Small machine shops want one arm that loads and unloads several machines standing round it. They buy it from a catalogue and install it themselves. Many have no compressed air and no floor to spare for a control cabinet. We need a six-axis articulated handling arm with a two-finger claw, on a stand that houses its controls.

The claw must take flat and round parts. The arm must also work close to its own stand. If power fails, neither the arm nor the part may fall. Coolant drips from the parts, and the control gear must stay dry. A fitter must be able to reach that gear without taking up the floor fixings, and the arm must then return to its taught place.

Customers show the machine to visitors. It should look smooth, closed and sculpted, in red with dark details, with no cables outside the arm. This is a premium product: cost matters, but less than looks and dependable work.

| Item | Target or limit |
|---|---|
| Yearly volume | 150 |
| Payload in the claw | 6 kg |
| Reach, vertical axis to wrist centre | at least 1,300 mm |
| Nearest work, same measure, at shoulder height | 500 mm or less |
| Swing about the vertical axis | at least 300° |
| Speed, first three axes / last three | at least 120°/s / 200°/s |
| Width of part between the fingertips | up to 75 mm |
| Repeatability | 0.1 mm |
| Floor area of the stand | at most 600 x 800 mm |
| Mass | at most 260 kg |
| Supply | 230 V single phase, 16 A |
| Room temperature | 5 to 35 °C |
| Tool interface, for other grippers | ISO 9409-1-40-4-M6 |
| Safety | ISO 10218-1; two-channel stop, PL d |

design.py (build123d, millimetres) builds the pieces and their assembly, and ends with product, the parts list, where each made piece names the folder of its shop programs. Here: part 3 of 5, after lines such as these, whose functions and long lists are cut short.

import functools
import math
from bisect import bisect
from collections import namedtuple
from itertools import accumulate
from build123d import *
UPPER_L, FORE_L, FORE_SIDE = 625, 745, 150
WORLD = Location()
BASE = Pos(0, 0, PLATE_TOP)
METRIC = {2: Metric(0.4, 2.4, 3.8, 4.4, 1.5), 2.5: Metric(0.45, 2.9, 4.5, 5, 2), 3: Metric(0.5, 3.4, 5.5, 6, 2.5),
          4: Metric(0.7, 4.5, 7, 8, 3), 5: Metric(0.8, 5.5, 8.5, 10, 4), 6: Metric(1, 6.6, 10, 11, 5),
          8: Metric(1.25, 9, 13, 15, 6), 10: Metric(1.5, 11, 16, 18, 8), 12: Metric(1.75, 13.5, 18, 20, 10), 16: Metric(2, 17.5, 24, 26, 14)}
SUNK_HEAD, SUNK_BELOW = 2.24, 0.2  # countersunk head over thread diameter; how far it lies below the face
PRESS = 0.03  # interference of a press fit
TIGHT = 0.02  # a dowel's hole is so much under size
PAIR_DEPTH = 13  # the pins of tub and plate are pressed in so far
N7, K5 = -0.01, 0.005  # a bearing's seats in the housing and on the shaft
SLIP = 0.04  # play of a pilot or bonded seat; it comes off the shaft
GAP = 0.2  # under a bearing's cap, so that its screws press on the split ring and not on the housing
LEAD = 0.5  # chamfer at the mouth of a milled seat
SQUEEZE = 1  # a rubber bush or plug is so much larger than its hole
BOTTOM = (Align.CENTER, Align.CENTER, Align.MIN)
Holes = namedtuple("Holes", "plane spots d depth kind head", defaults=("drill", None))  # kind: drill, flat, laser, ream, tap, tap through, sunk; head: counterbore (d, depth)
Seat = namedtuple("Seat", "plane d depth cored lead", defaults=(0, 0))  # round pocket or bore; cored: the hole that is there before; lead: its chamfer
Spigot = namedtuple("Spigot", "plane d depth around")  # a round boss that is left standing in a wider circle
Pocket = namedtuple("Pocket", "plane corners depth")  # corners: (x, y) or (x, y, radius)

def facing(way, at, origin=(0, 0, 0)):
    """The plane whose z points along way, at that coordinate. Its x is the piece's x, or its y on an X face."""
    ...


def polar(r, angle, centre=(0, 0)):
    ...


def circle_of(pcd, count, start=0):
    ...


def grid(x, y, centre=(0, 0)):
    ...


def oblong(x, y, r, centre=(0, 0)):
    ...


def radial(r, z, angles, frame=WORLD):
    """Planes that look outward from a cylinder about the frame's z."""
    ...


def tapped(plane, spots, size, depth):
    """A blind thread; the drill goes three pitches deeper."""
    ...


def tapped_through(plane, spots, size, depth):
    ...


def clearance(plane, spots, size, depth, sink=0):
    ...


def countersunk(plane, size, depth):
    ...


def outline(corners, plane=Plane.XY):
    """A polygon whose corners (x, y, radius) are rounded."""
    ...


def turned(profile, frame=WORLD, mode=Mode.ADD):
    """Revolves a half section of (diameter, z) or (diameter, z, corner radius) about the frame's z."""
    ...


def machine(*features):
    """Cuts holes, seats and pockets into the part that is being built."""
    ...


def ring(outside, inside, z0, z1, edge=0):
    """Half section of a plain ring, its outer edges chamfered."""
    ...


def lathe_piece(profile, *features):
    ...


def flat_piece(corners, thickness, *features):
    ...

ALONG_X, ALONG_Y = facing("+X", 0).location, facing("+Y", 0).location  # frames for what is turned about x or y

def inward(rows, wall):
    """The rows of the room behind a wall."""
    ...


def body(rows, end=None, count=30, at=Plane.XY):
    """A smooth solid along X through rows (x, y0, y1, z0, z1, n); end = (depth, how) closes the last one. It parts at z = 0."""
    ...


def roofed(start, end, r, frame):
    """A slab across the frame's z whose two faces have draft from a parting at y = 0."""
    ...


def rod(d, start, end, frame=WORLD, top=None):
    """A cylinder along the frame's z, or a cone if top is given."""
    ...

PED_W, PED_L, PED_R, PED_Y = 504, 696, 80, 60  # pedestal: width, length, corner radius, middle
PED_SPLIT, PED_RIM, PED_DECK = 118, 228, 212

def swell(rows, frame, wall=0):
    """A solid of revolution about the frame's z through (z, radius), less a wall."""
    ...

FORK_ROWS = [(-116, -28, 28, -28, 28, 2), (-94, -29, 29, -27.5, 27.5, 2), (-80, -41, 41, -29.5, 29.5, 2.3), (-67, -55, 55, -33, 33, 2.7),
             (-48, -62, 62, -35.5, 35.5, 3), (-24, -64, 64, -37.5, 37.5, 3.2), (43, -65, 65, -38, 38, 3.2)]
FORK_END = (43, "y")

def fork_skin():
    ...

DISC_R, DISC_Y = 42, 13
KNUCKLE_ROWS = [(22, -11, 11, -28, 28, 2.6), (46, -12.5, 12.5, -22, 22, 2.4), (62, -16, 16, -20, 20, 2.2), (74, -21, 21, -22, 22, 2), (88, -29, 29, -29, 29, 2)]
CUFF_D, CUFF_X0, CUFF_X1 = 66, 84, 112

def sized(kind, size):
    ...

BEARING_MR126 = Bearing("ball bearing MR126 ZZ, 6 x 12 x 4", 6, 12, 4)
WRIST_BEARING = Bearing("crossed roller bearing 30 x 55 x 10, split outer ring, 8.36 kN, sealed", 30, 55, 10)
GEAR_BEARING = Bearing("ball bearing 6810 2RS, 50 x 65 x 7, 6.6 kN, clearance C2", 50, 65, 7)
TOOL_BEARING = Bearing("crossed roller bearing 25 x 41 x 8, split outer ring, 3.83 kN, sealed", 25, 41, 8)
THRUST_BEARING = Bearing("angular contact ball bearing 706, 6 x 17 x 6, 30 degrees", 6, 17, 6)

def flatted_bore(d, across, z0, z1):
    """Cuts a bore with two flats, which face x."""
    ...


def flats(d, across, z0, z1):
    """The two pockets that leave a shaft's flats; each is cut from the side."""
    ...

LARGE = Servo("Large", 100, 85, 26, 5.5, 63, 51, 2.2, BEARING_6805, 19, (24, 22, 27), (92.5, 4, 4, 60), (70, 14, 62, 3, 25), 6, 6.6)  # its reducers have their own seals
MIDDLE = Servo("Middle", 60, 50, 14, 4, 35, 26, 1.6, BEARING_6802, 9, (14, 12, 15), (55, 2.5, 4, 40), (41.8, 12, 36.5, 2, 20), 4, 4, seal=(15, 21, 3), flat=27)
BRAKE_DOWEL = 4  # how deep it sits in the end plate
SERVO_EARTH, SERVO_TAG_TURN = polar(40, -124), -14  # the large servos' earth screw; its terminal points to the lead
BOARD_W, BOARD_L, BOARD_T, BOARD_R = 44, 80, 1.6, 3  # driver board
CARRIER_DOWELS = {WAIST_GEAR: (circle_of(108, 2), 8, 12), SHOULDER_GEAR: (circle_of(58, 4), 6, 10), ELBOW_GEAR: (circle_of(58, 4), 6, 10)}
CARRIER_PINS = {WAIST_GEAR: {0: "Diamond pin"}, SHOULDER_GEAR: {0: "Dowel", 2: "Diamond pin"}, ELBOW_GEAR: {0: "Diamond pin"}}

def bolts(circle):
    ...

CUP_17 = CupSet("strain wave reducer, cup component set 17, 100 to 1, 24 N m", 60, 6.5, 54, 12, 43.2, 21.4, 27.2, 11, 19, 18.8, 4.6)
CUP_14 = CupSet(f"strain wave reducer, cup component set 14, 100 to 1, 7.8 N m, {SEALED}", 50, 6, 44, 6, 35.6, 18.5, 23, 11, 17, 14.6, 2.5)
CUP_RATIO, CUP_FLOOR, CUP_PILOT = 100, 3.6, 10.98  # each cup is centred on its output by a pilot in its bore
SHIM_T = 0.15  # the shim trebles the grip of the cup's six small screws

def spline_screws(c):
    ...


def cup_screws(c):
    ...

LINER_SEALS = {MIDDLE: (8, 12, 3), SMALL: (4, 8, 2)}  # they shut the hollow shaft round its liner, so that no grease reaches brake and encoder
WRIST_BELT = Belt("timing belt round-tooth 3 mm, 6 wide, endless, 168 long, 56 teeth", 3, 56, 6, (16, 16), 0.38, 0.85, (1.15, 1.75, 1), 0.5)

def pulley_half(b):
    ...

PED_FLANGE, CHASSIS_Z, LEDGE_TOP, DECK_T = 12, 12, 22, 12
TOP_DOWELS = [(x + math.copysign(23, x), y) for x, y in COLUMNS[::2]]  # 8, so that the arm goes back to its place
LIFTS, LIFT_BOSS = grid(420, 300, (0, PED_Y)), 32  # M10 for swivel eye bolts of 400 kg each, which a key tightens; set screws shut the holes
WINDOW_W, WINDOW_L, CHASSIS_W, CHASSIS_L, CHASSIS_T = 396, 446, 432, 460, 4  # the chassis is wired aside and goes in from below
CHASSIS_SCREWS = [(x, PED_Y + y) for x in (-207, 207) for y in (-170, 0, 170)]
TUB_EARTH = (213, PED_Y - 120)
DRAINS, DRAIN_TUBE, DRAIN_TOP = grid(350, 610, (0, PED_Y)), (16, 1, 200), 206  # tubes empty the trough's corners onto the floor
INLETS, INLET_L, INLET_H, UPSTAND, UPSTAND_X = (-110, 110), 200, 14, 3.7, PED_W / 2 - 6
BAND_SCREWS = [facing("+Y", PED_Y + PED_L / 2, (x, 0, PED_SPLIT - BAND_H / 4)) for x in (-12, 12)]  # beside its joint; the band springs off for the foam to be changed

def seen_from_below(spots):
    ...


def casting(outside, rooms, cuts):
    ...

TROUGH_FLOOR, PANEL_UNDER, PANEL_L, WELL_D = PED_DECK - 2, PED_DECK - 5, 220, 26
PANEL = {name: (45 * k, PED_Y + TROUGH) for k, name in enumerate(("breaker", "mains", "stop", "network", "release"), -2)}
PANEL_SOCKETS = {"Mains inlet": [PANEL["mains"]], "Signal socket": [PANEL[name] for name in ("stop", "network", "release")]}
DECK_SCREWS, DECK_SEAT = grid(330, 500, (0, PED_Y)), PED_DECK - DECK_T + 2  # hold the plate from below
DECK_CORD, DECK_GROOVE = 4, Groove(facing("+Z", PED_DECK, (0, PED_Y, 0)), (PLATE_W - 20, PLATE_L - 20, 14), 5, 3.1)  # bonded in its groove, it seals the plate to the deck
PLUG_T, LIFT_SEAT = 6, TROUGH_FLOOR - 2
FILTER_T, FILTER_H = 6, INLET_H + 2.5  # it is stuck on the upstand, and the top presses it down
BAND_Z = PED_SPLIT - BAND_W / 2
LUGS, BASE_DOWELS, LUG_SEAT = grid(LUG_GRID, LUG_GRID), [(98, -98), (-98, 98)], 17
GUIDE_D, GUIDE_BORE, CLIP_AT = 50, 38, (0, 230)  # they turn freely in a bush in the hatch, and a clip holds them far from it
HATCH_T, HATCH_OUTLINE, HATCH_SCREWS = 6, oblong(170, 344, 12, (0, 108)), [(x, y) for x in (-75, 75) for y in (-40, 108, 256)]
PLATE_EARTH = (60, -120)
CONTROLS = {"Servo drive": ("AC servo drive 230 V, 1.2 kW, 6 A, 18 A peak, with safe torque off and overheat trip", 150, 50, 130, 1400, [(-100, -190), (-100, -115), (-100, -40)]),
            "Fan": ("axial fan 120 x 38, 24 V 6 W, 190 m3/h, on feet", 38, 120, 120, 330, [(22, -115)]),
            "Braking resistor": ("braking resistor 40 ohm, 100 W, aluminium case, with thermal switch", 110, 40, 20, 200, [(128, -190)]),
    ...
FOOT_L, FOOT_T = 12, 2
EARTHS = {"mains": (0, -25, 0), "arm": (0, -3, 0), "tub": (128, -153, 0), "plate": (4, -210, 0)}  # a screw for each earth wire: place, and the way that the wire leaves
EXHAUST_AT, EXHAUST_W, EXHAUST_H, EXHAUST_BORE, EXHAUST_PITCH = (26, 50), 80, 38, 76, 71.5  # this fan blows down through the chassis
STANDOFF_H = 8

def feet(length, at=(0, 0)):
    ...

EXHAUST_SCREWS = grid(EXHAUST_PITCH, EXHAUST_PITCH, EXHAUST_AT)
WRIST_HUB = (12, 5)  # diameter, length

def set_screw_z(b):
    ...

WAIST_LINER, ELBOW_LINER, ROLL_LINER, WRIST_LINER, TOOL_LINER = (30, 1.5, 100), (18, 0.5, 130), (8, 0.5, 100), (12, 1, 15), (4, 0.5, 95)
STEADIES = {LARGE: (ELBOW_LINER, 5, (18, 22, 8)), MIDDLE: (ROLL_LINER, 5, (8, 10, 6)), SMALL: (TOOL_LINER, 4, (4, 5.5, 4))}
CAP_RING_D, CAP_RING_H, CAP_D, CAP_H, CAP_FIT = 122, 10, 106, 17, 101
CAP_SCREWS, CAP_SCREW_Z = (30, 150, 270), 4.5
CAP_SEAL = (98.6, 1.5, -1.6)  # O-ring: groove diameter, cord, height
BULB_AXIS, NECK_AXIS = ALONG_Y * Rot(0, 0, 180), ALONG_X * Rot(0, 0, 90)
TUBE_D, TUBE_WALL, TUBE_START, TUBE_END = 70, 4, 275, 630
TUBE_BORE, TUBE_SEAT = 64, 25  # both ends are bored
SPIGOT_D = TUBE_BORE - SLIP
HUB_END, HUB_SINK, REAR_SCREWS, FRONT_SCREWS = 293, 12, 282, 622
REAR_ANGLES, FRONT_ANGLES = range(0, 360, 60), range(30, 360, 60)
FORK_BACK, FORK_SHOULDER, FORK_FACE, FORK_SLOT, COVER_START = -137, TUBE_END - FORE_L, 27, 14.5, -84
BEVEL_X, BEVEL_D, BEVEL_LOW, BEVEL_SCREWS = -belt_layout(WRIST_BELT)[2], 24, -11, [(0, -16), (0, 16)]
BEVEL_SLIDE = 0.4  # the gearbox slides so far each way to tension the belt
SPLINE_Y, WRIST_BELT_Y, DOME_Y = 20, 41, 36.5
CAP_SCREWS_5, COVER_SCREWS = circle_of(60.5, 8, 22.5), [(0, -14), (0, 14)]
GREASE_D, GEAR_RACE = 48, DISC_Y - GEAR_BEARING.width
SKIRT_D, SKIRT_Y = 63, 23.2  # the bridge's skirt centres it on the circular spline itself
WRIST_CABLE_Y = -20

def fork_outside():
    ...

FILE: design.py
FORK_CUTS = [Seat(facing("-X", FORK_BACK - 4), 80, 4), Spigot(facing("-X", FORK_BACK), SPIGOT_D, FORK_SHOULDER - FORK_BACK, 80), Spigot(facing("-X", FORK_SHOULDER), TUBE_D - 0.2, 5, 80),
             Seat(facing("-X", FORK_BACK), MIDDLE.boss, 6, lead=LEAD), Holes(facing("-X", FORK_BACK), [(0, 0)], 22, BEVEL_X - FORK_BACK - 4, "flat"), tapped(facing("-X", FORK_BACK), MIDDLE.ties, 2.5, 8.5),
             Holes(facing("-X", FORK_BACK), [(WRIST_CABLE_Y, 0)], 7, 64, "flat"),
             *[Pocket(facing(way, side * 50), grid(140, 100, (COVER_START + 70, 0)), 50 - FORK_FACE) for way, side in (("+Y", 1), ("-Y", -1))],
             Seat(facing("+Y", FORK_FACE), SKIRT_D + 0.4, FORK_FACE - SKIRT_Y + 0.2), Seat(facing("+Y", SKIRT_Y - 0.2), CUP_17.od, SKIRT_Y - 0.2 - SPLINE_Y),
             Seat(facing("+Y", SPLINE_Y), GREASE_D, LEAD + 0.1, 44, LEAD), tapped_through(facing("+Y", SPLINE_Y), spline_screws(CUP_17), 3, 7),
             Pocket(facing("+Y", FORK_FACE), oblong(BEVEL_D + 2 * BEVEL_SLIDE, BEVEL_D, BEVEL_D / 2 - 0.1, (BEVEL_X, 0)), FORK_FACE - BEVEL_LOW + 1),
             tapped(facing("+Y", FORK_FACE, (BEVEL_X, 0, 0)), BEVEL_SCREWS, 3, 8),
             Seat(facing("-Y", -FORK_FACE), WRIST_BEARING.outside, WRIST_BEARING.width, lead=LEAD),
             Seat(facing("-Y", WRIST_BEARING.width - FORK_FACE), GREASE_D, SPLINE_Y + FORK_FACE - WRIST_BEARING.width + 0.5),  # bored through both prongs with the bearing's seat
             tapped(facing("-Y", -FORK_FACE), CAP_SCREWS_5, 2.5, 6),
             Pocket(facing("-Y", -FORK_FACE), oblong(26, 7, 3.2, (-70, 0)), 10), Pocket(facing("-Y", -33), oblong(28, 7, 3.2, (FORK_BACK + 7, 0)), 16),  # cable ways
             *[tapped(p, [(0, 0)], 4, 8.5) for p in radial(TUBE_BORE / 2, FRONT_SCREWS - FORE_L, FRONT_ANGLES, ALONG_X)]]


def make_wrist_fork():
    return casting(fork_outside(), [], FORK_CUTS)


COVER_WALL, PLUG_D, PLUG_SEAT, COVER_SINK = 2.4, 36, 60, 4


def cover_ends(wall):
    """The plan between the cover's two ends, which have draft."""
    start, end, lean = COVER_START + wall, FORK_END[0] - 0.3 - wall, 0.6
    return outline([(start, FORK_FACE), (end, FORK_FACE), (end - lean, 70), (start + lean, 70)])


@functools.cache
def cover_room():
    rows = inward(FORK_ROWS, COVER_WALL)
    rows[-1] = (rows[-1][0] - COVER_WALL, *rows[-1][1:])
    with BuildPart() as room:
        add(body(rows, (FORK_END[0] - COVER_WALL, "y"), 28))
        extrude(cover_ends(COVER_WALL + 0.2), 60, both=True, mode=Mode.INTERSECT)
        add(rod(PLUG_D + 4, PLUG_SEAT - COVER_WALL, 70, ALONG_Y, PLUG_D + 6), mode=Mode.SUBTRACT)
        for x, z in COVER_SCREWS:
            add(rod(7.4, DOME_Y, 70, Pos(x, 0, z) * ALONG_Y, 10.4), mode=Mode.SUBTRACT)
    return room.part


def cover_outside():
    with BuildPart() as outside:
        extrude(cover_ends(0.2), 60, both=True)
        add(fork_skin(), mode=Mode.INTERSECT)
    return outside.part


def cover_holes(side):
    posts, seat = [Pos(x, 0, z) * ALONG_Y for x, z in COVER_SCREWS], PLUG_SEAT - COVER_SINK
    if side == "inner":
        return [rod(3.9, DOME_Y - 1, seat, at, METRIC[3].clear) for at in posts]
    return [rod(PLUG_D, PLUG_SEAT, 70, ALONG_Y, PLUG_D + 0.24), *[rod(6, seat, PLUG_SEAT + 1, at, 6.2) for at in posts]]


def make_wrist_cover():
    with BuildPart() as cover:
        add(cover_outside())
        add(cover_room(), mode=Mode.SUBTRACT)
        add([*cover_holes("outer"), *cover_holes("inner")], mode=Mode.SUBTRACT)
    return cover.part


def make_wrist_plug():
    return lathe_piece(ring(PLUG_D + SQUEEZE, 0, 0, PLUG_T))


BEVEL_FLANGE, SHAFT_D, SHAFT_FLATS = 3, 6, 5
PULLEY_START, PULLEY_END = WRIST_BELT_Y - pulley_half(WRIST_BELT), WRIST_BELT_Y + pulley_half(WRIST_BELT) + WRIST_HUB[1]


def make_bevel_case():
    with BuildPart() as case:
        turned([(0, BEVEL_LOW), (BEVEL_D - 2, BEVEL_LOW), (BEVEL_D - SLIP, BEVEL_LOW + 1), (BEVEL_D - SLIP, FORK_FACE), (0, FORK_FACE)])
        extrude(outline(oblong(BEVEL_D + 2, 40, 8), Plane.XY.offset(FORK_FACE)), BEVEL_FLANGE, dir=(0, 0, 1))
        machine(Seat(facing("+Z", FORK_FACE + BEVEL_FLANGE), 10.4, FORK_FACE + BEVEL_FLANGE - 4), Seat(facing("-X", -BEVEL_D / 2), 10.4, 14),
                *[Pocket(facing("+Z", FORK_FACE + BEVEL_FLANGE), oblong(3.4 + 2 * BEVEL_SLIDE, 3.4, 1.6, at), BEVEL_FLANGE) for at in BEVEL_SCREWS])
    return case.part

def make_bevel_output():
    return lathe_piece([(0, 5.3), (10, 5.3), (10, FORK_FACE + BEVEL_FLANGE + 1), (SHAFT_D - SLIP, FORK_FACE + BEVEL_FLANGE + 1), (SHAFT_D - SLIP, PULLEY_END - 0.4), (SHAFT_D - 0.8, PULLEY_END), (0, PULLEY_END)],
                       *flats(SHAFT_D, SHAFT_FLATS, PULLEY_START, PULLEY_END + 1))


def make_bevel_input():
    with BuildPart() as shaft:
        turned(ring(10, 0, -10.5, 1.7))
        flatted_bore(SHAFT_D, SHAFT_FLATS, -10.5, -0.5)
    return shaft.part


SOCKET_START, SOCKET_END, DRIVE_END = FORK_BACK + 6, FORK_BACK + MIDDLE.nose_l + 0.5, BEVEL_X - 1
DRIVE_SHAFT = [(MIDDLE.nose_d + 0.6, SOCKET_START), (20, SOCKET_START), (20, SOCKET_END + 3), (10, SOCKET_END + 8), (10, BEVEL_X - 13), (SHAFT_D - SLIP, BEVEL_X - 13), (SHAFT_D - SLIP, DRIVE_END - 0.5),
               (SHAFT_D - 1, DRIVE_END), (0, DRIVE_END), (0, SOCKET_END), (MIDDLE.nose_d, SOCKET_END), (MIDDLE.nose_d, SOCKET_START + 0.3)]
DRIVE_SET = SOCKET_START + 5
DRIVE_SHAFT_CUTS = [*flats(SHAFT_D, SHAFT_FLATS, BEVEL_X - 12, DRIVE_END + 1), *[tapped_through(p, [(0, 0)], 3, 4) for p in radial(10, DRIVE_SET, (0, 180))]]


def make_drive_shaft():
    return lathe_piece(DRIVE_SHAFT, *DRIVE_SHAFT_CUTS)


# The pieces on the bending axis have z along +y, or along -y on the bearing's side.
CUP_Y = SPLINE_Y - CUP_17.cup
CLAMP_Y, CLAMP_T = CUP_Y + CUP_FLOOR, 2.5
PILOT_Y = CLAMP_Y + CLAMP_T + 1  # the small bearing inside the cup
SPLINE_TOP, BRIDGE_FLANGE = SPLINE_Y + CUP_17.width, 4
BRIDGE_Y = DOME_Y - 1 - BEARING_MR126.width
WAVE_D, WAVE_FLATS = 8, 7
CUP_CLAMP = [(6.6, CUP_Y - 2), (CUP_PILOT - 0.6, CUP_Y - 2), (CUP_PILOT, CUP_Y - 1.7), (CUP_PILOT, CLAMP_Y), (CUP_17.boss, CLAMP_Y), (CUP_17.boss, CLAMP_Y + CLAMP_T), (12.6, CLAMP_Y + CLAMP_T),
             (12.6, PILOT_Y + 4), (9.4, PILOT_Y + 4), (9 + N7, PILOT_Y + 3.8), (9 + N7, PILOT_Y), (6.6, PILOT_Y)]
CUP_CLAMP_CUTS = [clearance(facing("+Z", CLAMP_Y + CLAMP_T), cup_screws(CUP_17), 3, CLAMP_T)]
WAVE_SHAFT = [(0, PILOT_Y), (3.5, PILOT_Y), (4 + K5, PILOT_Y + 0.3), (4 + K5, PILOT_Y + 4), (5.5, PILOT_Y + 4), (5.5, PILOT_Y + 5), (11, PILOT_Y + 8), (11, SPLINE_Y), (WAVE_D - SLIP, SPLINE_Y), (WAVE_D - SLIP, BRIDGE_Y),
              (6 + K5, BRIDGE_Y), (6 + K5, DOME_Y - 1), (SHAFT_D - SLIP, DOME_Y - 0.5), (SHAFT_D - SLIP, PULLEY_END - 0.4), (SHAFT_D - 0.8, PULLEY_END), (0, PULLEY_END)]
WAVE_SHAFT_CUTS = [*flats(WAVE_D, WAVE_FLATS, SPLINE_Y, BRIDGE_Y + 1), *flats(SHAFT_D, SHAFT_FLATS, PULLEY_START, PULLEY_END + 1)]
BRIDGE = [(43, SPLINE_TOP), (CUP_17.od - SLIP / 2, SPLINE_TOP), (CUP_17.od - SLIP / 2, SKIRT_Y + 0.3), (CUP_17.od + 0.6, SKIRT_Y), (SKIRT_D, SKIRT_Y), (SKIRT_D, SPLINE_TOP + BRIDGE_FLANGE),
          (46, SPLINE_TOP + BRIDGE_FLANGE), (46, DOME_Y, 1.5), (9.6, DOME_Y),
          (9.6, DOME_Y - 1), (12 + N7, DOME_Y - 1), (12 + N7, BRIDGE_Y), (20, BRIDGE_Y), (20, SPLINE_TOP + 1), (43, SPLINE_TOP + 1)]
BRIDGE_CUTS = [clearance(facing("+Z", SPLINE_TOP + BRIDGE_FLANGE), spline_screws(CUP_17), 3, BRIDGE_FLANGE), tapped_through(facing("+Z", DOME_Y), COVER_SCREWS, 3, DOME_Y - SPLINE_TOP)]
RACE_Y, TRUNNION_RECESS = FORK_FACE - WRIST_BEARING.width, 1.2
WRIST_TRUNNION = [(WRIST_LINER[0] + 0.1, DISC_Y - 1), (29.2, DISC_Y - 1), (29.99, DISC_Y - 0.6), (29.99, FORK_FACE), (37, FORK_FACE), (37, FORK_FACE + 3), (WRIST_LINER[0] + 0.1, FORK_FACE + 3, 0.6)]
WRIST_TRUNNION_CUTS = [tapped(facing("-Z", DISC_Y - 1), cup_screws(CUP_17), 3, 9.5)]
WRIST_SPACER = ring(37, 30.1, DISC_Y, RACE_Y)
BEARING_CAP = [(48, FORK_FACE), (WRIST_BEARING.outside - 0.4, FORK_FACE), (WRIST_BEARING.outside - 0.4, FORK_FACE + GAP), (66, FORK_FACE + GAP), (66, FORK_FACE + 3), (53, FORK_FACE + 3), (53, DOME_Y, 1.5), (18, DOME_Y, 2), (18, FORK_FACE + 4), (48, FORK_FACE + 4)]
BEARING_CAP_CUTS = [clearance(facing("+Z", FORK_FACE + 3), CAP_SCREWS_5, 2.5, 3), tapped_through(facing("+Z", DOME_Y), COVER_SCREWS, 3, DOME_Y - FORK_FACE - 4)]
GREASE_END, GREASE_SEAL = 1.5, (46.4, 1, 3.6)  # O-ring: groove diameter, cord, height
GREASE_SLEEVE = [(44.2, GREASE_END), (GREASE_D - 0.9, GREASE_END), (GREASE_D - SLIP, GREASE_END + 0.4), (GREASE_D - SLIP, GREASE_SEAL[2] - 0.75), (GREASE_SEAL[0], GREASE_SEAL[2] - 0.75),
                 (GREASE_SEAL[0], GREASE_SEAL[2] + 0.75), (GREASE_D - SLIP, GREASE_SEAL[2] + 0.75), (GREASE_D - SLIP, SPLINE_Y - 0.1), (44.2, SPLINE_Y - 0.1)]

BEARING_BUSH = ring(GEAR_BEARING.bore + 2 * K5, GREASE_D, GEAR_RACE, DISC_Y)  # a sleeve as wide as the bearing's bore would cut into the spline's threads


def make_bearing_bush():
    return lathe_piece(BEARING_BUSH)


def make_grease_sleeve():
    return lathe_piece(GREASE_SLEEVE)


def make_friction_shim():
    return lathe_piece(ring(CUP_17.boss, CUP_17.bore + 0.2, 0, SHIM_T), clearance(facing("+Z", SHIM_T), cup_screws(CUP_17), 3, SHIM_T))


def make_cup_clamp():
    return lathe_piece(CUP_CLAMP, *CUP_CLAMP_CUTS)


def make_wave_shaft():
    return lathe_piece(WAVE_SHAFT, *WAVE_SHAFT_CUTS)


def make_bridge():
    return lathe_piece(BRIDGE, *BRIDGE_CUTS)


def make_wrist_trunnion():
    return lathe_piece(WRIST_TRUNNION, *WRIST_TRUNNION_CUTS)


def make_wrist_spacer():
    return lathe_piece(WRIST_SPACER)


def make_bearing_cap():
    return lathe_piece(BEARING_CAP, *BEARING_CAP_CUTS)


# ---------------------------------------------------------------- Hand, measured from the wrist's axis

BARREL_D, BARREL_FIT, BARREL_START, CUFF_SCREWS, CUFF_ANGLES = 56, 60, 100, 106, (45, 135, 225, 315)
TOOL_RACE, WASHER_T, HAND_CABLE_Y = 157, 2, -6.5
TOOL_SPLINE = TOOL_RACE - WASHER_T - CUP_14.cup
TOOL_SERVO = TOOL_SPLINE - CUP_14.width


@functools.cache
def knuckle_outside():
    with BuildPart() as outside:
        add(body(KNUCKLE_ROWS, None, 14))
        add(swell([(-17, DISC_R - 3), (0, DISC_R), (17, DISC_R - 3)], BULB_AXIS) & roofed(-DISC_Y - 1.5, DISC_Y + 1.5, DISC_R + 1, ALONG_Y))
        add(lathe_piece([(0, CUFF_X0 - 6), (38, CUFF_X0 - 6), (CUFF_D, CUFF_X0 + 4, 7), (CUFF_D, CUFF_X1 + 9), (0, CUFF_X1 + 9)]).moved(NECK_AXIS) & roofed(0, CUFF_X1 + 2, 40, ALONG_X))
    return outside.part


CUP_FLOOR_Y = CUP_Y - SHIM_T
KNUCKLE_CUTS = [Seat(facing("+Y", DISC_Y + 3), 2 * DISC_R + 4, 3), Seat(facing("+Y", DISC_Y), GEAR_BEARING.outside + N7, GEAR_BEARING.width, lead=LEAD),
                Seat(facing("+Y", GEAR_RACE), GEAR_BEARING.outside - 5, 0.5), Seat(facing("+Y", GEAR_RACE - 0.5), GREASE_D + 0.1, GEAR_RACE - GREASE_END, lead=LEAD),
                Seat(facing("+Y", GREASE_END - 0.5), 45, GREASE_END - 0.5 - CUP_FLOOR_Y), clearance(facing("+Y", CUP_FLOOR_Y), cup_screws(CUP_17), 3, DISC_Y + CUP_FLOOR_Y),
                Seat(facing("-Y", -DISC_Y - 3), 2 * DISC_R + 4, 3), Seat(facing("-Y", -DISC_Y), WRIST_BEARING.bore + 0.01, TRUNNION_RECESS), Pocket(facing("-Y", -DISC_Y), oblong(20, 4.4, 2, (11, 0)), 9.4),
                Seat(facing("-Y", TRUNNION_RECESS - DISC_Y), CUP_17.bore, DISC_Y + CUP_FLOOR_Y),  # bored with the trunnion's recess, so that cup and bearing share one axis
                Seat(facing("+X", CUFF_X1 + 4), CUFF_D + 4, 4), Seat(facing("+X", CUFF_X1), BARREL_FIT, CUFF_X1 - BARREL_START, lead=LEAD), Seat(facing("+X", BARREL_START), 52, 7), Seat(facing("+X", BARREL_START - 7), 39, 15), Seat(facing("+X", BARREL_START - 22), 36, 4.5),
                Seat(facing("+X", BARREL_START - 26.5), 26, 11.5, lead=1.5), Holes(facing("+X", BARREL_START - 38), [(HAND_CABLE_Y, 0)], 7, 44, "flat"),
                *[countersunk(p, 3, 4) for p in radial(CUFF_D / 2, CUFF_SCREWS, CUFF_ANGLES, ALONG_X)]]


def make_knuckle():
    return casting(knuckle_outside(), [], KNUCKLE_CUTS)


TOOL_FACE, TOOL_SEAT = TOOL_RACE + TOOL_BEARING.width, TOOL_BEARING.outside + 0.01
RETAINER_T, RETAINER_SCREWS = 3.5, circle_of(47, 6)  # the barrel's end is a ring of its own, which clamps the bearing
BARREL = [(CUP_14.od + 1, BARREL_START), (BARREL_FIT - 1, BARREL_START), (BARREL_FIT - SLIP, BARREL_START + 0.5), (BARREL_FIT - SLIP, CUFF_X1), (BARREL_D, CUFF_X1), (BARREL_D, TOOL_FACE - GAP),
          (TOOL_SEAT + 0.6, TOOL_FACE - GAP), (TOOL_SEAT, TOOL_FACE - 0.5), (TOOL_SEAT, TOOL_RACE), (37.5, TOOL_RACE), (37.5, TOOL_SPLINE), (CUP_14.od, TOOL_SPLINE), (CUP_14.od, BARREL_START + 0.5)]
BARREL_CUTS = [tapped(facing("-Z", TOOL_SPLINE), spline_screws(CUP_14), 3, 7), tapped(facing("+Z", TOOL_FACE - GAP), RETAINER_SCREWS, 3, 8),
               *[tapped_through(p, [(0, 0)], 3, 5) for p in radial(BARREL_FIT / 2, CUFF_SCREWS, CUFF_ANGLES)]]
RETAINER = [(36.5, 0), (BARREL_D, 0), (BARREL_D, RETAINER_T, 0.8), (36.5, RETAINER_T)]
RETAINER_CUTS = [countersunk(facing("+Z", RETAINER_T), 3, RETAINER_T)._replace(spots=RETAINER_SCREWS)]


def make_barrel():
    return lathe_piece(BARREL, *BARREL_CUTS)


def make_retainer():
    return lathe_piece(RETAINER, *RETAINER_CUTS)


# Tool flange ISO 9409-1-40-4-M6: 50 outside, recess 25 H7, four M6 and a dowel of 6 on a circle of 40.
FLANGE_D, FLANGE_BACK, FLANGE_FACE, FLANGE_RECESS, FLANGE_SCREWS, FLANGE_DOWEL = 50, 169, 183, 25, circle_of(40, 4), [polar(20, 45)]
CONTACT_D, SOCKET_T = 22, 2.5  # the claw's lead ends in a flat socket under the recess, so that the claw comes off without unwiring
RECESS_FLOOR, TOOL_PILOT = FLANGE_FACE - 6, TOOL_RACE - WASHER_T - CUP_FLOOR + 0.2
TOOL_FLANGE = [(4.1, TOOL_PILOT), (CUP_PILOT - 0.6, TOOL_PILOT), (CUP_PILOT, TOOL_PILOT + 0.3), (CUP_PILOT, TOOL_RACE), (24.2, TOOL_RACE), (25.01, TOOL_RACE + 0.4), (25.01, TOOL_FACE), (30, TOOL_FACE),
               (30, FLANGE_BACK), (FLANGE_D - 1, FLANGE_BACK), (FLANGE_D, FLANGE_BACK + 0.5), (FLANGE_D, FLANGE_FACE - 0.5), (FLANGE_D - 1, FLANGE_FACE), (FLANGE_RECESS + 0.8, FLANGE_FACE),
               (FLANGE_RECESS, FLANGE_FACE - 0.4), (FLANGE_RECESS, RECESS_FLOOR), (CONTACT_D + 0.1, RECESS_FLOOR), (CONTACT_D + 0.1, RECESS_FLOOR - SOCKET_T), (4.1, RECESS_FLOOR - SOCKET_T)]
TOOL_FLANGE_CUTS = [tapped_through(facing("+Z", FLANGE_FACE), FLANGE_SCREWS, 6, FLANGE_FACE - FLANGE_BACK), Holes(facing("+Z", FLANGE_FACE), FLANGE_DOWEL, 6 - TIGHT, 7, "ream"),
                    tapped(facing("-Z", TOOL_RACE), cup_screws(CUP_14), 3, 10)]
CUP_WASHER = ring(29, CUP_14.bore + 0.4, 0, WASHER_T)
CUP_WASHER_CUTS = [clearance(facing("+Z", WASHER_T), cup_screws(CUP_14), 3, WASHER_T)]


def make_tool_flange():
    return lathe_piece(TOOL_FLANGE, *TOOL_FLANGE_CUTS)


def make_cup_washer():
    return lathe_piece(CUP_WASHER, *CUP_WASHER_CUTS)


# ---------------------------------------------------------------- Claw

# A frameless motor in the palm turns the grip screw directly; an angular contact bearing takes the thrust
PALM_END, PALM_SEAT, GRIP_FLOOR = 246, 238, 221.5
# The claw goes on and off as a unit, by two screws that pass beside the fingers. They keep the flange's joint shut to 130 N m; 6 kg at 2 g ask 20.
CLAW_SCREWS = FLANGE_SCREWS[::2]
MOUNT_SCREWS, MOUNT_W = [(228, -9), (228, 9)], 29  # hold the two steel plates that carry the fingers
Motor = namedtuple("Motor", "stator stack coil air rotor rim stack_z")
GRIP = Motor(28, 18, 2.7, 17, 10, 1.4, 194.5)
THRUST_Z, THRUST_D, GRIP_FRONT = 185, 30, 216  # thrust bearing, its plate, front bearing
THRUST_END, STACK_END = THRUST_Z + THRUST_BEARING.width, GRIP.stack_z + GRIP.stack
GRIP_M, GRIP_THREAD, GRIP_SCREW_END = 4, 222.5, 250
GRIP_LEAD, SENSOR_D, SENSOR_Z = (0, -10.7), 14, FLANGE_FACE - 1
# Layers of a finger, from its middle outward.
ROD_T, LINK_T, TIP_Y, SIDE_T, PLAY = 4, 3, 5, 6, 0.1
LINK_Y, SIDE_Y = ROD_T / 2 + PLAY, ROD_T / 2 + LINK_T + 2 * PLAY
CHEEK_IN = SIDE_Y + SIDE_T + PLAY
CHEEK_OUT = CHEEK_IN + SIDE_T
PALM = [(GRIP.stator + 0.05, FLANGE_FACE), (50, FLANGE_FACE), (57.5, 199, 50), (59.5, 211, 50), (59.5, 221, 50), (57.5, 233, 50), (53, PALM_END, 1),
        (9.6, PALM_END), (9.6, GRIP_FRONT), (GRIP.stator - 2, GRIP_FRONT), (GRIP.stator - 2, STACK_END), (GRIP.stator + 0.05, STACK_END)]
PALM_FRONT = facing("+Z", PALM_END)
SCALLOPS, RIB_STEP = [(197, 22), (225, 24)], 222  # round hollows on each side: place, diameter; the step across the ribs
MOUNT_SEAT = SIDE_Y + 12.5
PALM_CUTS = [Pocket(PALM_FRONT, oblong(2 * SIDE_Y, 50, 4.2), PALM_END - GRIP_FLOOR), Pocket(PALM_FRONT, oblong(2 * (SIDE_Y + SIDE_T), MOUNT_W + 8.6, 4.2), PALM_END - GRIP_FLOOR),
             Pocket(PALM_FRONT, oblong(5.4, 62, 2.6), 8),  # the drive links come out here
             Holes(PALM_FRONT, CLAW_SCREWS, 6.6, PALM_END - FLANGE_FACE, "drill", (10.5, PALM_END - PALM_SEAT)), Holes(facing("-Z", FLANGE_FACE), seen_from_below(FLANGE_DOWEL), 6, 6, "ream"),
             Seat(facing("-Z", FLANGE_FACE), THRUST_D, THRUST_END - FLANGE_FACE, GRIP.stator, LEAD), Seat(facing("-Z", GRIP_FRONT), BEARING_MR126.outside + N7, BEARING_MR126.width, 9.6, 0.3),
             *[f for way, side in (("+X", 1), ("-X", -1)) for f in (Holes(facing(way, side * 30), [(y, side * z) for z, y in MOUNT_SCREWS], 5.5, 19, "drill", (9, 30 - MOUNT_SEAT)),
                                                                    *[Seat(facing(way, side * 30.5, (0, 0, z)), d, 5) for z, d in SCALLOPS])],
             *[f for way, side in (("+Y", 1), ("-Y", -1)) for f in (*[Pocket(facing(way, side * 30.5), oblong(3.4, 54, 1.6, (x, -side * 216)), 4) for x in (-7, 0, 7)],  # grooves between the ribs
                                                                    Pocket(facing(way, side * 30.5), oblong(17, 3.6, 1.6, (0, -side * RIB_STEP)), 2.5))]]
THRUST_PLATE = [(CONTACT_D + 0.1, FLANGE_FACE - 3), (FLANGE_RECESS - 0.8, FLANGE_FACE - 3), (FLANGE_RECESS - SLIP, FLANGE_FACE - 2.6), (FLANGE_RECESS - SLIP, FLANGE_FACE), (THRUST_D + PRESS, FLANGE_FACE),
                (THRUST_D + PRESS, THRUST_END - 0.4), (THRUST_D - 0.8, THRUST_END), (THRUST_BEARING.outside + 0.6, THRUST_END), (THRUST_BEARING.outside + SLIP / 2, THRUST_END - 0.3),
                (THRUST_BEARING.outside + SLIP / 2, THRUST_Z), (SENSOR_D + 0.1, THRUST_Z), (SENSOR_D + 0.1, SENSOR_Z), (CONTACT_D + 0.1, SENSOR_Z)]
THRUST_PLATE_CUTS = [Pocket(facing("+Z", THRUST_END), oblong(3.4, 9, 1.6, (0, -13.8)), THRUST_END - SENSOR_Z + 0.5)]  # way of the motor's leads
GRIP_SEAT = THRUST_BEARING.bore + K5
GRIP_SCREW = [(0, THRUST_Z), (GRIP_SEAT - 0.6, THRUST_Z), (GRIP_SEAT, THRUST_Z + 0.3), (GRIP_SEAT, THRUST_END), (9, THRUST_END), (9, THRUST_END + 0.4), (GRIP.rotor + 2, THRUST_END + 0.4), (GRIP.rotor + 2, GRIP.stack_z - 2),
              (GRIP.rotor - SLIP, GRIP.stack_z - 2), (GRIP.rotor - SLIP, STACK_END + 1.6), (GRIP.rotor - 0.8, STACK_END + 2), (7.6, STACK_END + 2), (7.6, GRIP_FRONT), (GRIP_SEAT, GRIP_FRONT),
              (GRIP_SEAT, GRIP_FRONT + 4), (GRIP_SEAT - 0.6, GRIP_FRONT + 4.3), (GRIP_M, GRIP_FRONT + 4.3), (GRIP_M, GRIP_SCREW_END - 0.5), (GRIP_M - 1, GRIP_SCREW_END), (0, GRIP_SCREW_END)]

GRIP_SLOT = Pocket(facing("+Z", GRIP_SCREW_END), oblong(8, 1.2, 0.55), 1)  # a screwdriver runs the fingers on and off, and opens them if the motor is dead


def make_palm():
    return lathe_piece(PALM, *PALM_CUTS)


def make_thrust_plate():
    return lathe_piece(THRUST_PLATE, *THRUST_PLATE_CUTS)


def make_grip_screw():
    return lathe_piece(GRIP_SCREW, GRIP_SLOT)


def make_grip_encoder():
    with BuildPart() as sensor:
        turned(ring(SENSOR_D, 0, SENSOR_Z, SENSOR_Z + 0.8))
        with Locations((0, 0, SENSOR_Z + 0.8)):
            Box(3, 3, 0.7, align=BOTTOM)
    return sensor.part


def make_grip_magnet():
    return lathe_piece(ring(4, 0, THRUST_Z - 1, THRUST_Z))


def make_contact_disc(low, high):
    return lathe_piece(ring(CONTACT_D, 0, low, high, 0.3))


# The upper finger, in (along the hand, outward). The links between its side plates, and the bushes
FIRST_L, FIRST_ANGLE, SECOND_L, TIP_L, TIP_ANGLE, FINGER_R, ROOT_R = 46, 28.5, 49, 51, -19.5, 7.5, 6.5
PIVOT_1 = (259, 11)
PIVOT_2 = polar(FIRST_L, FIRST_ANGLE, PIVOT_1)
PIVOT_3 = (PIVOT_2[0] + SECOND_L, PIVOT_2[1])
GUIDE_OFFSET, GUIDE_TAIL, LINK_R, CURL_R = (9, -6.5), 6.5, 4, 3.75
ANCHOR, KNEE = [(p[0] + GUIDE_OFFSET[0], p[1] + GUIDE_OFFSET[1]) for p in (PIVOT_1, PIVOT_2)]
TAIL = polar(GUIDE_TAIL, FIRST_ANGLE, KNEE)
HEEL_R, HEEL_ANGLE, HORN_R, HORN_ANGLE = 10, 150, 13.5, 56  # from their segment's own line
HEEL, HORN = polar(HEEL_R, TIP_ANGLE + HEEL_ANGLE, PIVOT_3), polar(HORN_R, FIRST_ANGLE + HORN_ANGLE, PIVOT_1)
# Every pivot turns in steel-backed PTFE bushes, which bear 140 MPa: bore, outside, length. A full grip puts 51 MPa on the knee's, 70 on the curl link's and 36 or less on the others.
PIVOT_BUSH, TIP_BUSH, KNEE_BUSH, DRIVE_BUSH, CURL_BUSH = (6, 8, SIDE_T), (6, 8, 2 * TIP_Y), (4, 5.5, SIDE_T), (4, 5.5, ROD_T), (3, 4.5, ROD_T)
PIN_D, LINK_PIN, CURL_PIN = PIVOT_BUSH[0], KNEE_BUSH[0], CURL_BUSH[0]
PIN_SHANK, PIN_HOLE, PIN_HEAD, PIN_HEAD_T, PIN_STUB = PIN_D - 0.01, PIN_D - 0.03, 11, 2, 4
# The crosshead has a tongue on each side, which runs in a slot of a finger mount; the screw only pushes.
# 6 kg on one finger tilt it with 3.5 N m, which presses the tongues' ends with 11 MPa.
CROSS_PIN, CROSS_BACK, CROSS_L, CROSS_W, CROSS_LUG, CROSS_THREAD = (237, 17), 5, 18, 42, 10, 14
TONGUE_W, TONGUE_H, SLOT_END = 7, 3, 258


def reamed(top, spots, d):
    return Holes(facing("+Z", top), spots, d, top, "ream")


def link_outline(length, r):
    return oblong(length + 2 * r, 2 * r, r - 0.05, (length / 2, 0))


def both_fingers(at):
    return [(at[0], side * at[1]) for side in (1, -1)]


def flutes(length, thickness, depth):
    """A hollow along each side of a segment, between its pins."""
    return [Pocket(facing(way, z), oblong(length - 18, 5.4, 2.6, (length / 2, 0)), depth) for way, z in (("+Z", thickness), ("-Z", 0))]


CROSSHEAD_T, ROD_SLOT = 2 * SIDE_Y - 2 * PLAY, ROD_T + 2 * PLAY
CROSSHEAD_OUTLINE = oblong(CROSSHEAD_T + 2 * TONGUE_H, CROSS_W, 1)
LUG_ROOT = CROSS_PIN[1] - LINK_R - 1
CROSSHEAD_CUTS = [Holes(facing("+Z", CROSS_L), [(0, 0)], METRIC[GRIP_M].clear, CROSS_L - CROSS_THREAD, "flat"), tapped_through(facing("+Z", CROSS_THREAD), [(0, 0)], GRIP_M, CROSS_THREAD),
                  *[f for side in (1, -1) for f in (Pocket(facing("+Z", CROSS_L), grid(20, 10, (0, side * (LUG_ROOT + 5))), CROSS_L - CROSS_LUG),
                                                    Pocket(facing("-Z", 0), oblong(ROD_SLOT, 14, 1.6, (0, side * (LUG_ROOT + 7))), CROSS_LUG + 0.5))],
                  *[Pocket(facing(way, sign * (CROSSHEAD_T / 2 + TONGUE_H)), grid(19, CROSS_L + 2, (side * (TONGUE_W - SLIP + 19) / 2, sign * CROSS_L / 2)), TONGUE_H)
                    for way, sign in (("+X", 1), ("-X", -1)) for side in (1, -1)],
                  Holes(facing("+X", CROSSHEAD_T / 2), [(side * CROSS_PIN[1], CROSS_BACK) for side in (1, -1)], LINK_PIN - TIGHT, CROSSHEAD_T, "ream")]
MOUNT_SIDE = [(GRIP_FLOOR + 0.2, MOUNT_W / 2, 1), (PALM_END + 2, MOUNT_W / 2, 2), (PIVOT_1[0] - 5, PIVOT_1[1] + 7, 6), (PIVOT_1[0] + 4, PIVOT_1[1] + 7, 6), (ANCHOR[0] + 5, ANCHOR[1] + 2, 4)]
MOUNT_OUTLINE = [*[(x, -y, r) for x, y, r in MOUNT_SIDE], *MOUNT_SIDE[::-1]]
MOUNT_CUTS = [reamed(SIDE_T, both_fingers(PIVOT_1), PIVOT_BUSH[1]), reamed(SIDE_T, both_fingers(ANCHOR), KNEE_BUSH[1]), tapped_through(facing("+Z", SIDE_T), MOUNT_SCREWS, 5, SIDE_T),
              Pocket(facing("-Z", 0), oblong(44, TONGUE_W, 3.1, (SLOT_END - 22, 0)), TONGUE_H)]
DRIVE_L, CURL_L = math.dist(CROSS_PIN, HORN), math.dist(TAIL, HEEL)
DRIVE_OUTLINE, GUIDE_OUTLINE, CURL_OUTLINE = link_outline(DRIVE_L, LINK_R), link_outline(FIRST_L + GUIDE_TAIL, LINK_R), link_outline(CURL_L, CURL_R)
DRIVE_CUTS = [reamed(ROD_T, [(0, 0), (DRIVE_L, 0)], DRIVE_BUSH[1])]
GUIDE_CUTS = [reamed(LINK_T, [(0, 0), (FIRST_L, 0)], LINK_PIN - TIGHT), reamed(LINK_T, [(FIRST_L + GUIDE_TAIL, 0)], CURL_PIN - TIGHT)]
CURL_CUTS = [reamed(ROD_T, [(0, 0), (CURL_L, 0)], CURL_BUSH[1])]
# The first segment's middle ridge rises at its root into the horn that the drive link pushes; a groove runs on each side of it.
HORN_AT, HORN_TOP, GROOVE_FLOOR = polar(HORN_R, HORN_ANGLE), 17, 5.8
FIRST_OUTLINE = [(-ROOT_R, -ROOT_R, 6.4), (12, -ROOT_R, 20), (18, -FINGER_R, 20), (FIRST_L + FINGER_R, -FINGER_R, 7.4), (FIRST_L + FINGER_R, FINGER_R, 7.4), (26, FINGER_R, 10),
                 (HORN_AT[0] - 0.8, HORN_TOP, 4.4), (-ROOT_R, 4, 6)]
FIRST_CUTS = [reamed(2 * CHEEK_OUT, [(0, 0), (FIRST_L, 0)], PIN_HOLE), reamed(2 * CHEEK_OUT, [HORN_AT], LINK_PIN - TIGHT), *flutes(FIRST_L, 2 * CHEEK_OUT, 1),
              *[Pocket(facing("-Y", -FINGER_R), oblong(30, 2 * CHEEK_IN, 3.1, (x, CHEEK_OUT)), FINGER_R + top) for x, top in ((2, GROOVE_FLOOR + 0.4), (FIRST_L + 4, FINGER_R + 0.5))],
              Pocket(facing("-Y", -FINGER_R), oblong(36, 2 * SIDE_Y + 0.4, 3.1, (FIRST_L / 2, CHEEK_OUT)), 4),
              *[Pocket(facing("+Y", HORN_TOP), oblong(46, 17, 4.2, (10, side * (CROSSHEAD_T / 2 + 8.5) - CHEEK_OUT)), HORN_TOP - FINGER_R) for side in (1, -1)],
              *[Pocket(facing("+Y", FINGER_R), oblong(54, SIDE_T + 2 * PLAY, 2.6, (15, side * (SIDE_Y + SIDE_T / 2) - CHEEK_OUT)), FINGER_R - GROOVE_FLOOR) for side in (1, -1)],
              Pocket(facing("+Y", HORN_TOP), oblong(24, ROD_SLOT, 1.6, (0.5, -CHEEK_OUT)), HORN_TOP - GROOVE_FLOOR)]
PAD_X, PAD_L, PAD_T, PAD_SEAT = 21, 21, 2, 1.5 - FINGER_R  # a rubber pad is let into the gripping edge
SECOND_OUTLINE = [(-FINGER_R, FINGER_R, 7.4), (-FINGER_R, -5.5, 7), (GUIDE_OFFSET[0] + 1.5, -12.6, 5), (PAD_X - 4, -FINGER_R, 4), (PAD_X - 1.5, -FINGER_R), (PAD_X - 0.5, PAD_SEAT), (PAD_X + PAD_L + 0.5, PAD_SEAT),
                  (PAD_X + PAD_L + 1.5, -FINGER_R), (SECOND_L + FINGER_R, -FINGER_R, 7.4), (SECOND_L + FINGER_R, FINGER_R, 7.4)]
PAD_OUTLINE = oblong(PAD_L, SIDE_T, 0.5)
SECOND_CUTS = [reamed(SIDE_T, [(0, 0)], PIVOT_BUSH[1]), reamed(SIDE_T, [(SECOND_L, 0)], PIN_HOLE), reamed(SIDE_T, [GUIDE_OFFSET], KNEE_BUSH[1]), *flutes(SECOND_L, SIDE_T, 0.6)]
# The tips close ahead of the middle segments, so two rubber wedges form their gripping side. The groove along it runs on between them.
TIP_R, TIP_STEP, TIP_SLOPE, TIP_SEAT_L, TIP_GROOVE = 7, (26, -4.7), 12, 25, 2
TIP_NOSE, TIP_PAD_T = polar(TIP_SEAT_L, TIP_SLOPE, TIP_STEP), TIP_Y - TIP_GROOVE / 2
TIP_OUTLINE = [(-4, -TIP_R, 6), (TIP_STEP[0] - 1, -TIP_R), TIP_STEP, TIP_NOSE, (TIP_NOSE[0] - 0.3, TIP_NOSE[1] + 0.8), (TIP_L - 9, TIP_R - 0.5, 12), (6, TIP_R, 20), (-12.2, 8.9, 3.4), (-12.2, 2.5, 3.4)]
TIP_PAD = [polar(0.4, TIP_SLOPE, TIP_STEP), (TIP_STEP[0] + 0.4, -TIP_R), (TIP_L - 9, -TIP_R, 12), (TIP_L + 2.4, -0.7, 1), TIP_NOSE]
TIP_CUTS = [reamed(2 * TIP_Y, [(0, 0)], TIP_BUSH[1]), reamed(2 * TIP_Y, [polar(HEEL_R, HEEL_ANGLE)], CURL_PIN - TIGHT), Pocket(facing("-X", -13), oblong(24, ROD_SLOT, 1.6, (0, -TIP_Y)), 8.3),
            Pocket(facing("-Y", -TIP_R), oblong(20, TIP_GROOVE, 0.9, (TIP_STEP[0] - 8, TIP_Y)), 1.5)]


def make_crosshead():
    return flat_piece(CROSSHEAD_OUTLINE, CROSS_L, *CROSSHEAD_CUTS)


def make_finger_mount():
    return flat_piece(MOUNT_OUTLINE, SIDE_T, *MOUNT_CUTS)


def make_drive_link():
    return flat_piece(DRIVE_OUTLINE, ROD_T, *DRIVE_CUTS)


def make_guide_link():
    return flat_piece(GUIDE_OUTLINE, LINK_T, *GUIDE_CUTS)


def make_curl_link():
    return flat_piece(CURL_OUTLINE, ROD_T, *CURL_CUTS)


def make_first_segment():
    return flat_piece(FIRST_OUTLINE, 2 * CHEEK_OUT, *FIRST_CUTS)


def make_second_segment():
    return flat_piece(SECOND_OUTLINE, SIDE_T, *SECOND_CUTS)


def make_finger_pad():
    return flat_piece(PAD_OUTLINE, PAD_T)


def make_fingertip():
    return flat_piece(TIP_OUTLINE, 2 * TIP_Y, *TIP_CUTS)


def make_tip_pad():
    return flat_piece(TIP_PAD, TIP_PAD_T)


def finger_pin_profile(half):
    return [(0, -half - PIN_HEAD_T), (PIN_STUB - 0.5, -half - PIN_HEAD_T), (PIN_STUB + PRESS, 0.3 - half - PIN_HEAD_T), (PIN_STUB + PRESS, -half), (PIN_D - 0.6, -half), (PIN_SHANK, 0.5 - half), (PIN_SHANK, half),
            (PIN_HEAD, half), (PIN_HEAD, half + PIN_HEAD_T - 0.5), (PIN_HEAD - 1, half + PIN_HEAD_T), (0, half + PIN_HEAD_T)]


PIN_CAP = [(PIN_STUB, 0), (PIN_HEAD, 0), (PIN_HEAD, PIN_HEAD_T - 0.5), (PIN_HEAD - 1, PIN_HEAD_T), (PIN_STUB, PIN_HEAD_T)]


def make_finger_pin(half):
    return lathe_piece(finger_pin_profile(half))


def make_pin_cap():
    return lathe_piece(PIN_CAP)


# ---------------------------------------------------------------- Putting it together

PLACES, BODIES, JOINS = {}, {"ground": []}, []
FLIP = Rot(180, 0, 0)


def point(frame, *at):
    return [round(v, 4) for v in (frame * Pos(*at or (0, 0, 0))).position]


def way(frame):
    return [round(v, 7) for v in Plane(frame).z_dir]


def on(frame, face, at, origin=(0, 0, 0)):
    return frame * facing(face, at, origin).location


def spots(frame, places, z=0):
    return [frame * Pos(x, y, z) for x, y in places]


def around(frame, r, z, angles):
    return [frame * p.location for p in radial(r, z, angles)]


def copies(piece, shape):
    return [place * shape for place in PLACES[piece]]


class Bench:
    """One sub-assembly and its steps. A piece comes in along its own z, or along that of source."""

    def __init__(self, name):
        self.name, self.steps = name, []

    def step(self, names, source, travel):
        self.steps.append({"put": names, "from": way(source), "travel": travel} if self.steps else {"put": names})

    def unit(self, parts, source=None, travel=120):
        """Puts (piece, body, place) in one step, and gives the copies' names."""
        names = []
        for piece, link, place in parts:
            PLACES.setdefault(piece, []).append(place)
            names.append(f"{piece}-{len(PLACES[piece])}")
            BODIES.setdefault(link, []).append(names[-1])
        self.step(names, source or parts[0][2], travel)
        return names

    def put(self, piece, link, place, source=None, travel=120, **joins):
        name, = self.unit([(piece, link, place)], source, travel)
        JOINS.extend([name, other, how] for how, others in joins.items() for other in ([others] if isinstance(others, str) else others))
        return name

    def several(self, piece, link, places, source=None, travel=120):
        return self.unit([(piece, link, place) for place in places], source, travel)

    def each(self, piece, link, places, travel=40, **more):
        for place in places:
            self.put(piece, link, place, travel=travel)
            self.steps[-1] |= more

    def bearing(self, piece, inner, outer, place, source=None, travel=120):
        return self.unit([(f"{piece} inner ring", inner, place), (f"{piece} outer ring", outer, place)], source, travel)

    def belt(self, piece, link, place):
        name = self.put(piece, link, place)
        self.steps[-1] = {"put": [name], "in_place": "wound"}  # an endless belt goes on with its pulleys while the drive is slid slack
        return name

    def take(self, other, source, travel=200):
        self.steps.append({"group": other.name, "steps": other.steps})
        self.steps.append({"put": [f"@{other.name}"], "from": way(source), "travel": travel})


def press(*pairs):
    JOINS.extend([a, b, "press"] for a, b in pairs)


def earth(bench, link, at, screw):
    bench.put("Earth terminal", link, at, travel=160)
    bench.put(screw, link, at * Pos(0, 0, 0.8), travel=160)

def servo_tag(at):
    return at * Pos(*SERVO_EARTH, LARGE.back) * Rot(0, 0, SERVO_TAG_TURN)


MOTORS = {}  # stator and rotor of each axis


def servo(axis, s, fixed, at, lined=False):
    """Builds a servo aside; gives its bench and its shaft. lined: a liner will pass through it."""
    bench, spindle, turning, size = Bench(f"{axis} servo"), Bench(f"{axis} spindle"), f"{axis} rotor", s.name
    housing = bench.put(f"{size} servo housing", fixed, at)
    front = bench.bearing(f"{size} servo bearing", turning, fixed, at * Pos(0, 0, s.front))
    stator = bench.put(f"{size} stator", fixed, at, glue=housing)
    shaft = spindle.put(f"{size} servo shaft", turning, at)
    MOTORS[axis] = [stator, spindle.put(f"{size} rotor", turning, at, glue=shaft)]
    rear = spindle.bearing(f"{size} servo bearing", turning, fixed, at * Pos(0, 0, s.rear))
    bench.take(spindle, at, 120)
    bench.put(f"{size} wave washer", fixed, at * Pos(0, 0, s.back - s.LIP))
    plate, steady = bench.put(f"{size} end plate", fixed, at), lined * STEADIES[s][1]
    dowel = (BRAKE_DOWEL + s.brake_h + s.encoder + steady) // 4 * 4
    press(*[(name, plate) for name in bench.several(f"Dowel {s.brake_m}x{dowel}", fixed, spots(at, s.brake_dowels, s.back - BRAKE_DOWEL))])
    press((front[0], shaft), (front[1], housing), (rear[0], shaft))
    if s.seal:
        bench.put(sized("Shaft seal", s.seal), fixed, at * Pos(0, 0, s.nose_z), at * FLIP, 40, press=housing)
    else:
        earth(bench, fixed, servo_tag(at), "Screw M4x5")
    bench.unit([(f"{size} brake", fixed, at), (f"{size} brake disc", turning, at)])
    JOINS.append([bench.unit([(f"{size} encoder", fixed, at), (f"{size} encoder ring", turning, at)])[1], shaft, "glue"])
    if steady:
        holder, bush = bench.put(f"{size} steady", fixed, at), STEADIES[s][2]
        if s is not LARGE:  # the elbow's goes in after its liner
            bench.put(sized("Bush", bush), fixed, at * Pos(0, 0, s.top + steady - bush[2]), travel=30, press=holder)
    bench.several(f"Screw M{s.brake_m}x{s.brake_l + steady}", fixed, spots(at, s.brake_screws, s.top + steady))
    return bench, shaft


def tie(bench, s, fixed, at, travel=160):
    bench.several(f"Screw M{s.tie_m}x{s.tie_l}", fixed, spots(at, s.ties, s.back), travel=travel)


def reducer(bench, axis, case, carrier, shaft):
    """Each part is (body, place)."""
    return bench.unit([(f"{axis} reducer case", *case), (f"{axis} reducer carrier", *carrier), (f"{axis} reducer input", *shaft)])


def flange_bolts(g, at):
    return spots(at, bolts(g.bolts), -g.flange[1])


def through_bolts(g, at):
    return spots(on(at, "-Z", g.out[2] + 1 - g.length), bolts(g.out))


def dowel_carrier(bench, g, length, link, at, casting_name, source=None):
    """at: the carrier's face, with z toward the casting."""
    places, d, depth = CARRIER_DOWELS[g]
    for k, kind in CARRIER_PINS[g].items():
        press(*[(pin, casting_name) for pin in bench.several(f"{kind} {d}x{length}", link, spots(at, [places[k]], 1 - depth), source or at * FLIP)])


def dowel_pair(bench, face, places, holder):
    """A round dowel, and a diamond pin whose lands look across the line between the two."""
    first, second = spots(face, places)
    line = math.degrees(math.atan2(places[1][1] - places[0][1], places[1][0] - places[0][0]))
    bench.put("Dowel 8x24", "ground", first * Pos(0, 0, -PAIR_DEPTH), press=holder)
    bench.put("Diamond pin 8x24", "ground", second * Pos(0, 0, 24 - PAIR_DEPTH) * Rot(0, 0, line) * FLIP, face, press=holder)


def set_pulley(bench, b, link, at, across, m, length):
    bench.put(f"Set screw M{m}x{length}", link, on(at, "+X", across / 2 - SLIP / 2 + length, (0, 0, set_screw_z(b))), travel=30)


def close_cap(bench, link, at, casting_name):
    bench.put("Cap ring", link, at, glue=casting_name)
    lid = Bench(f"cap {len(PLACES['Cap ring'])}")
    lid.put("Cap", link, at)
    lid.put("Cap seal", link, at * Pos(0, 0, CAP_SEAL[2]), at * FLIP, 20)
    bench.take(lid, at, 60)
    bench.each("Set screw M4x10", link, around(at, (CAP_FIT - 0.1) / 2 + 10, CAP_SCREW_Z, CAP_SCREWS))


def mount_board(bench, piece, link, at, holes, height=STANDOFF_H, turn=WORLD):
    bench.several(f"Standoff {height}", link, spots(at, holes))
    bench.put(piece, link, at * Pos(0, 0, height + BOARD_T / 2) * turn * Pos(0, 0, -BOARD_T / 2), at)
    bench.several("Screw M3x6", link, spots(at, holes, height + BOARD_T))
    return PLACES[piece][-1]


def seal_liner(bench, s, link, at, generator):
    """at: the wave generator's place."""
    size = LINER_SEALS[s]
    bench.put(sized("Shaft seal", size), link, at * Pos(0, 0, -size[2] - 0.5), at * FLIP, 30, press=generator)


CHASSIS, HATCH = Pos(0, PED_Y, CHASSIS_Z), Pos(0, 0, PED_DECK - HATCH_T)
TAGS = {**{name: CHASSIS * Pos(x, y) * Rot(0, 0, turn) for name, (x, y, turn) in EARTHS.items()},
        "on tub": Pos(*TUB_EARTH, LEDGE_TOP) * Rot(0, 0, -90), "on plate": Pos(*PLATE_EARTH, PED_DECK) * Rot(0, 0, 180) * FLIP}
CLIP = HATCH * Pos(*CLIP_AT) * FLIP


def build_deck():
    """The pedestal's top with the plate; the arm is built on it."""
    bench, deck = Bench("deck"), Bench("plate")
    shell = bench.put("Pedestal top", "ground", WORLD)
    for name, places in PANEL_SOCKETS.items():
        bench.several(name, "ground", spots(WORLD, places, PED_DECK))
        bench.several(f"{name} nut", "ground", [p * FLIP for p in spots(WORLD, places, PANEL_UNDER)])
    bench.put("Circuit breaker", "ground", Pos(*PANEL["breaker"], PANEL_UNDER), FLIP)
    bench.put("Circuit breaker nut", "ground", Pos(*PANEL["breaker"], PED_DECK))
    for place in spots(WORLD, DRAINS, DRAIN_TOP):
        bench.put("Drain tube", "ground", place, FLIP, glue=shell)
    bench.several("Set screw M10x16", "ground", spots(WORLD, LIFTS, LIFT_SEAT))
    bench.put("Deck seal", "ground", DECK_GROOVE.plane.location * Pos(0, 0, DECK_CORD / 2 - DECK_GROOVE.depth), glue=shell)
    plate = deck.put("Plate", "ground", Pos(0, 0, PED_DECK))
    earth(deck, "ground", TAGS["on plate"], "Screw M4x8")
    bench.take(deck, WORLD)
    bench.several("Screw M12x30", "ground", [p * FLIP for p in spots(WORLD, DECK_SCREWS, DECK_SEAT)], travel=240)
    dowel_pair(bench, BASE, BASE_DOWELS, plate)
    return bench


def build_tub():
    bench, gear = Bench("tub"), Bench("control gear")
    tub = bench.put("Pedestal tub", "ground", WORLD)
    earth(bench, "ground", TAGS["on tub"], "Screw M4x8")
    dowel_pair(bench, Pos(0, 0, PED_SPLIT), TOP_DOWELS, tub)
    gear.put("Chassis", "ground", CHASSIS * Pos(0, 0, -CHASSIS_T))
    for name, (_, length, *_, places) in CONTROLS.items():
        gear.several(name, "ground", spots(CHASSIS, places), travel=160)
        gear.several("Screw M4x6", "ground", spots(CHASSIS, [p for at in places for p in feet(length, at)], FOOT_T), travel=160)
    gear.put("Exhaust fan", "ground", CHASSIS * Pos(*EXHAUST_AT), travel=160)
    gear.several("Screw M4x45", "ground", spots(CHASSIS, EXHAUST_SCREWS, EXHAUST_H), travel=160)
    for name in EARTHS:
        earth(gear, "ground", TAGS[name], "Screw M4x5")
    bench.take(gear, FLIP)
    bench.several("Screw M6x12", "ground", [p * FLIP for p in spots(WORLD, CHASSIS_SCREWS, CHASSIS_Z - CHASSIS_T)])
    for face, side in (("+X", 1), ("-X", -1)):
        for y in INLETS:
            bench.put("Air filter", "ground", on(WORLD, face, side * (UPSTAND_X - FILTER_T), (0, PED_Y + y, PED_SPLIT - INLET_H + FILTER_H / 2)), WORLD, glue=tub)
    bench.put("Band", "ground", Pos(0, 0, BAND_Z))
    bench.several("Sunk screw M4x10", "ground", [p.offset(-SUNK_BELOW).location for p in BAND_SCREWS], travel=40)
    return bench
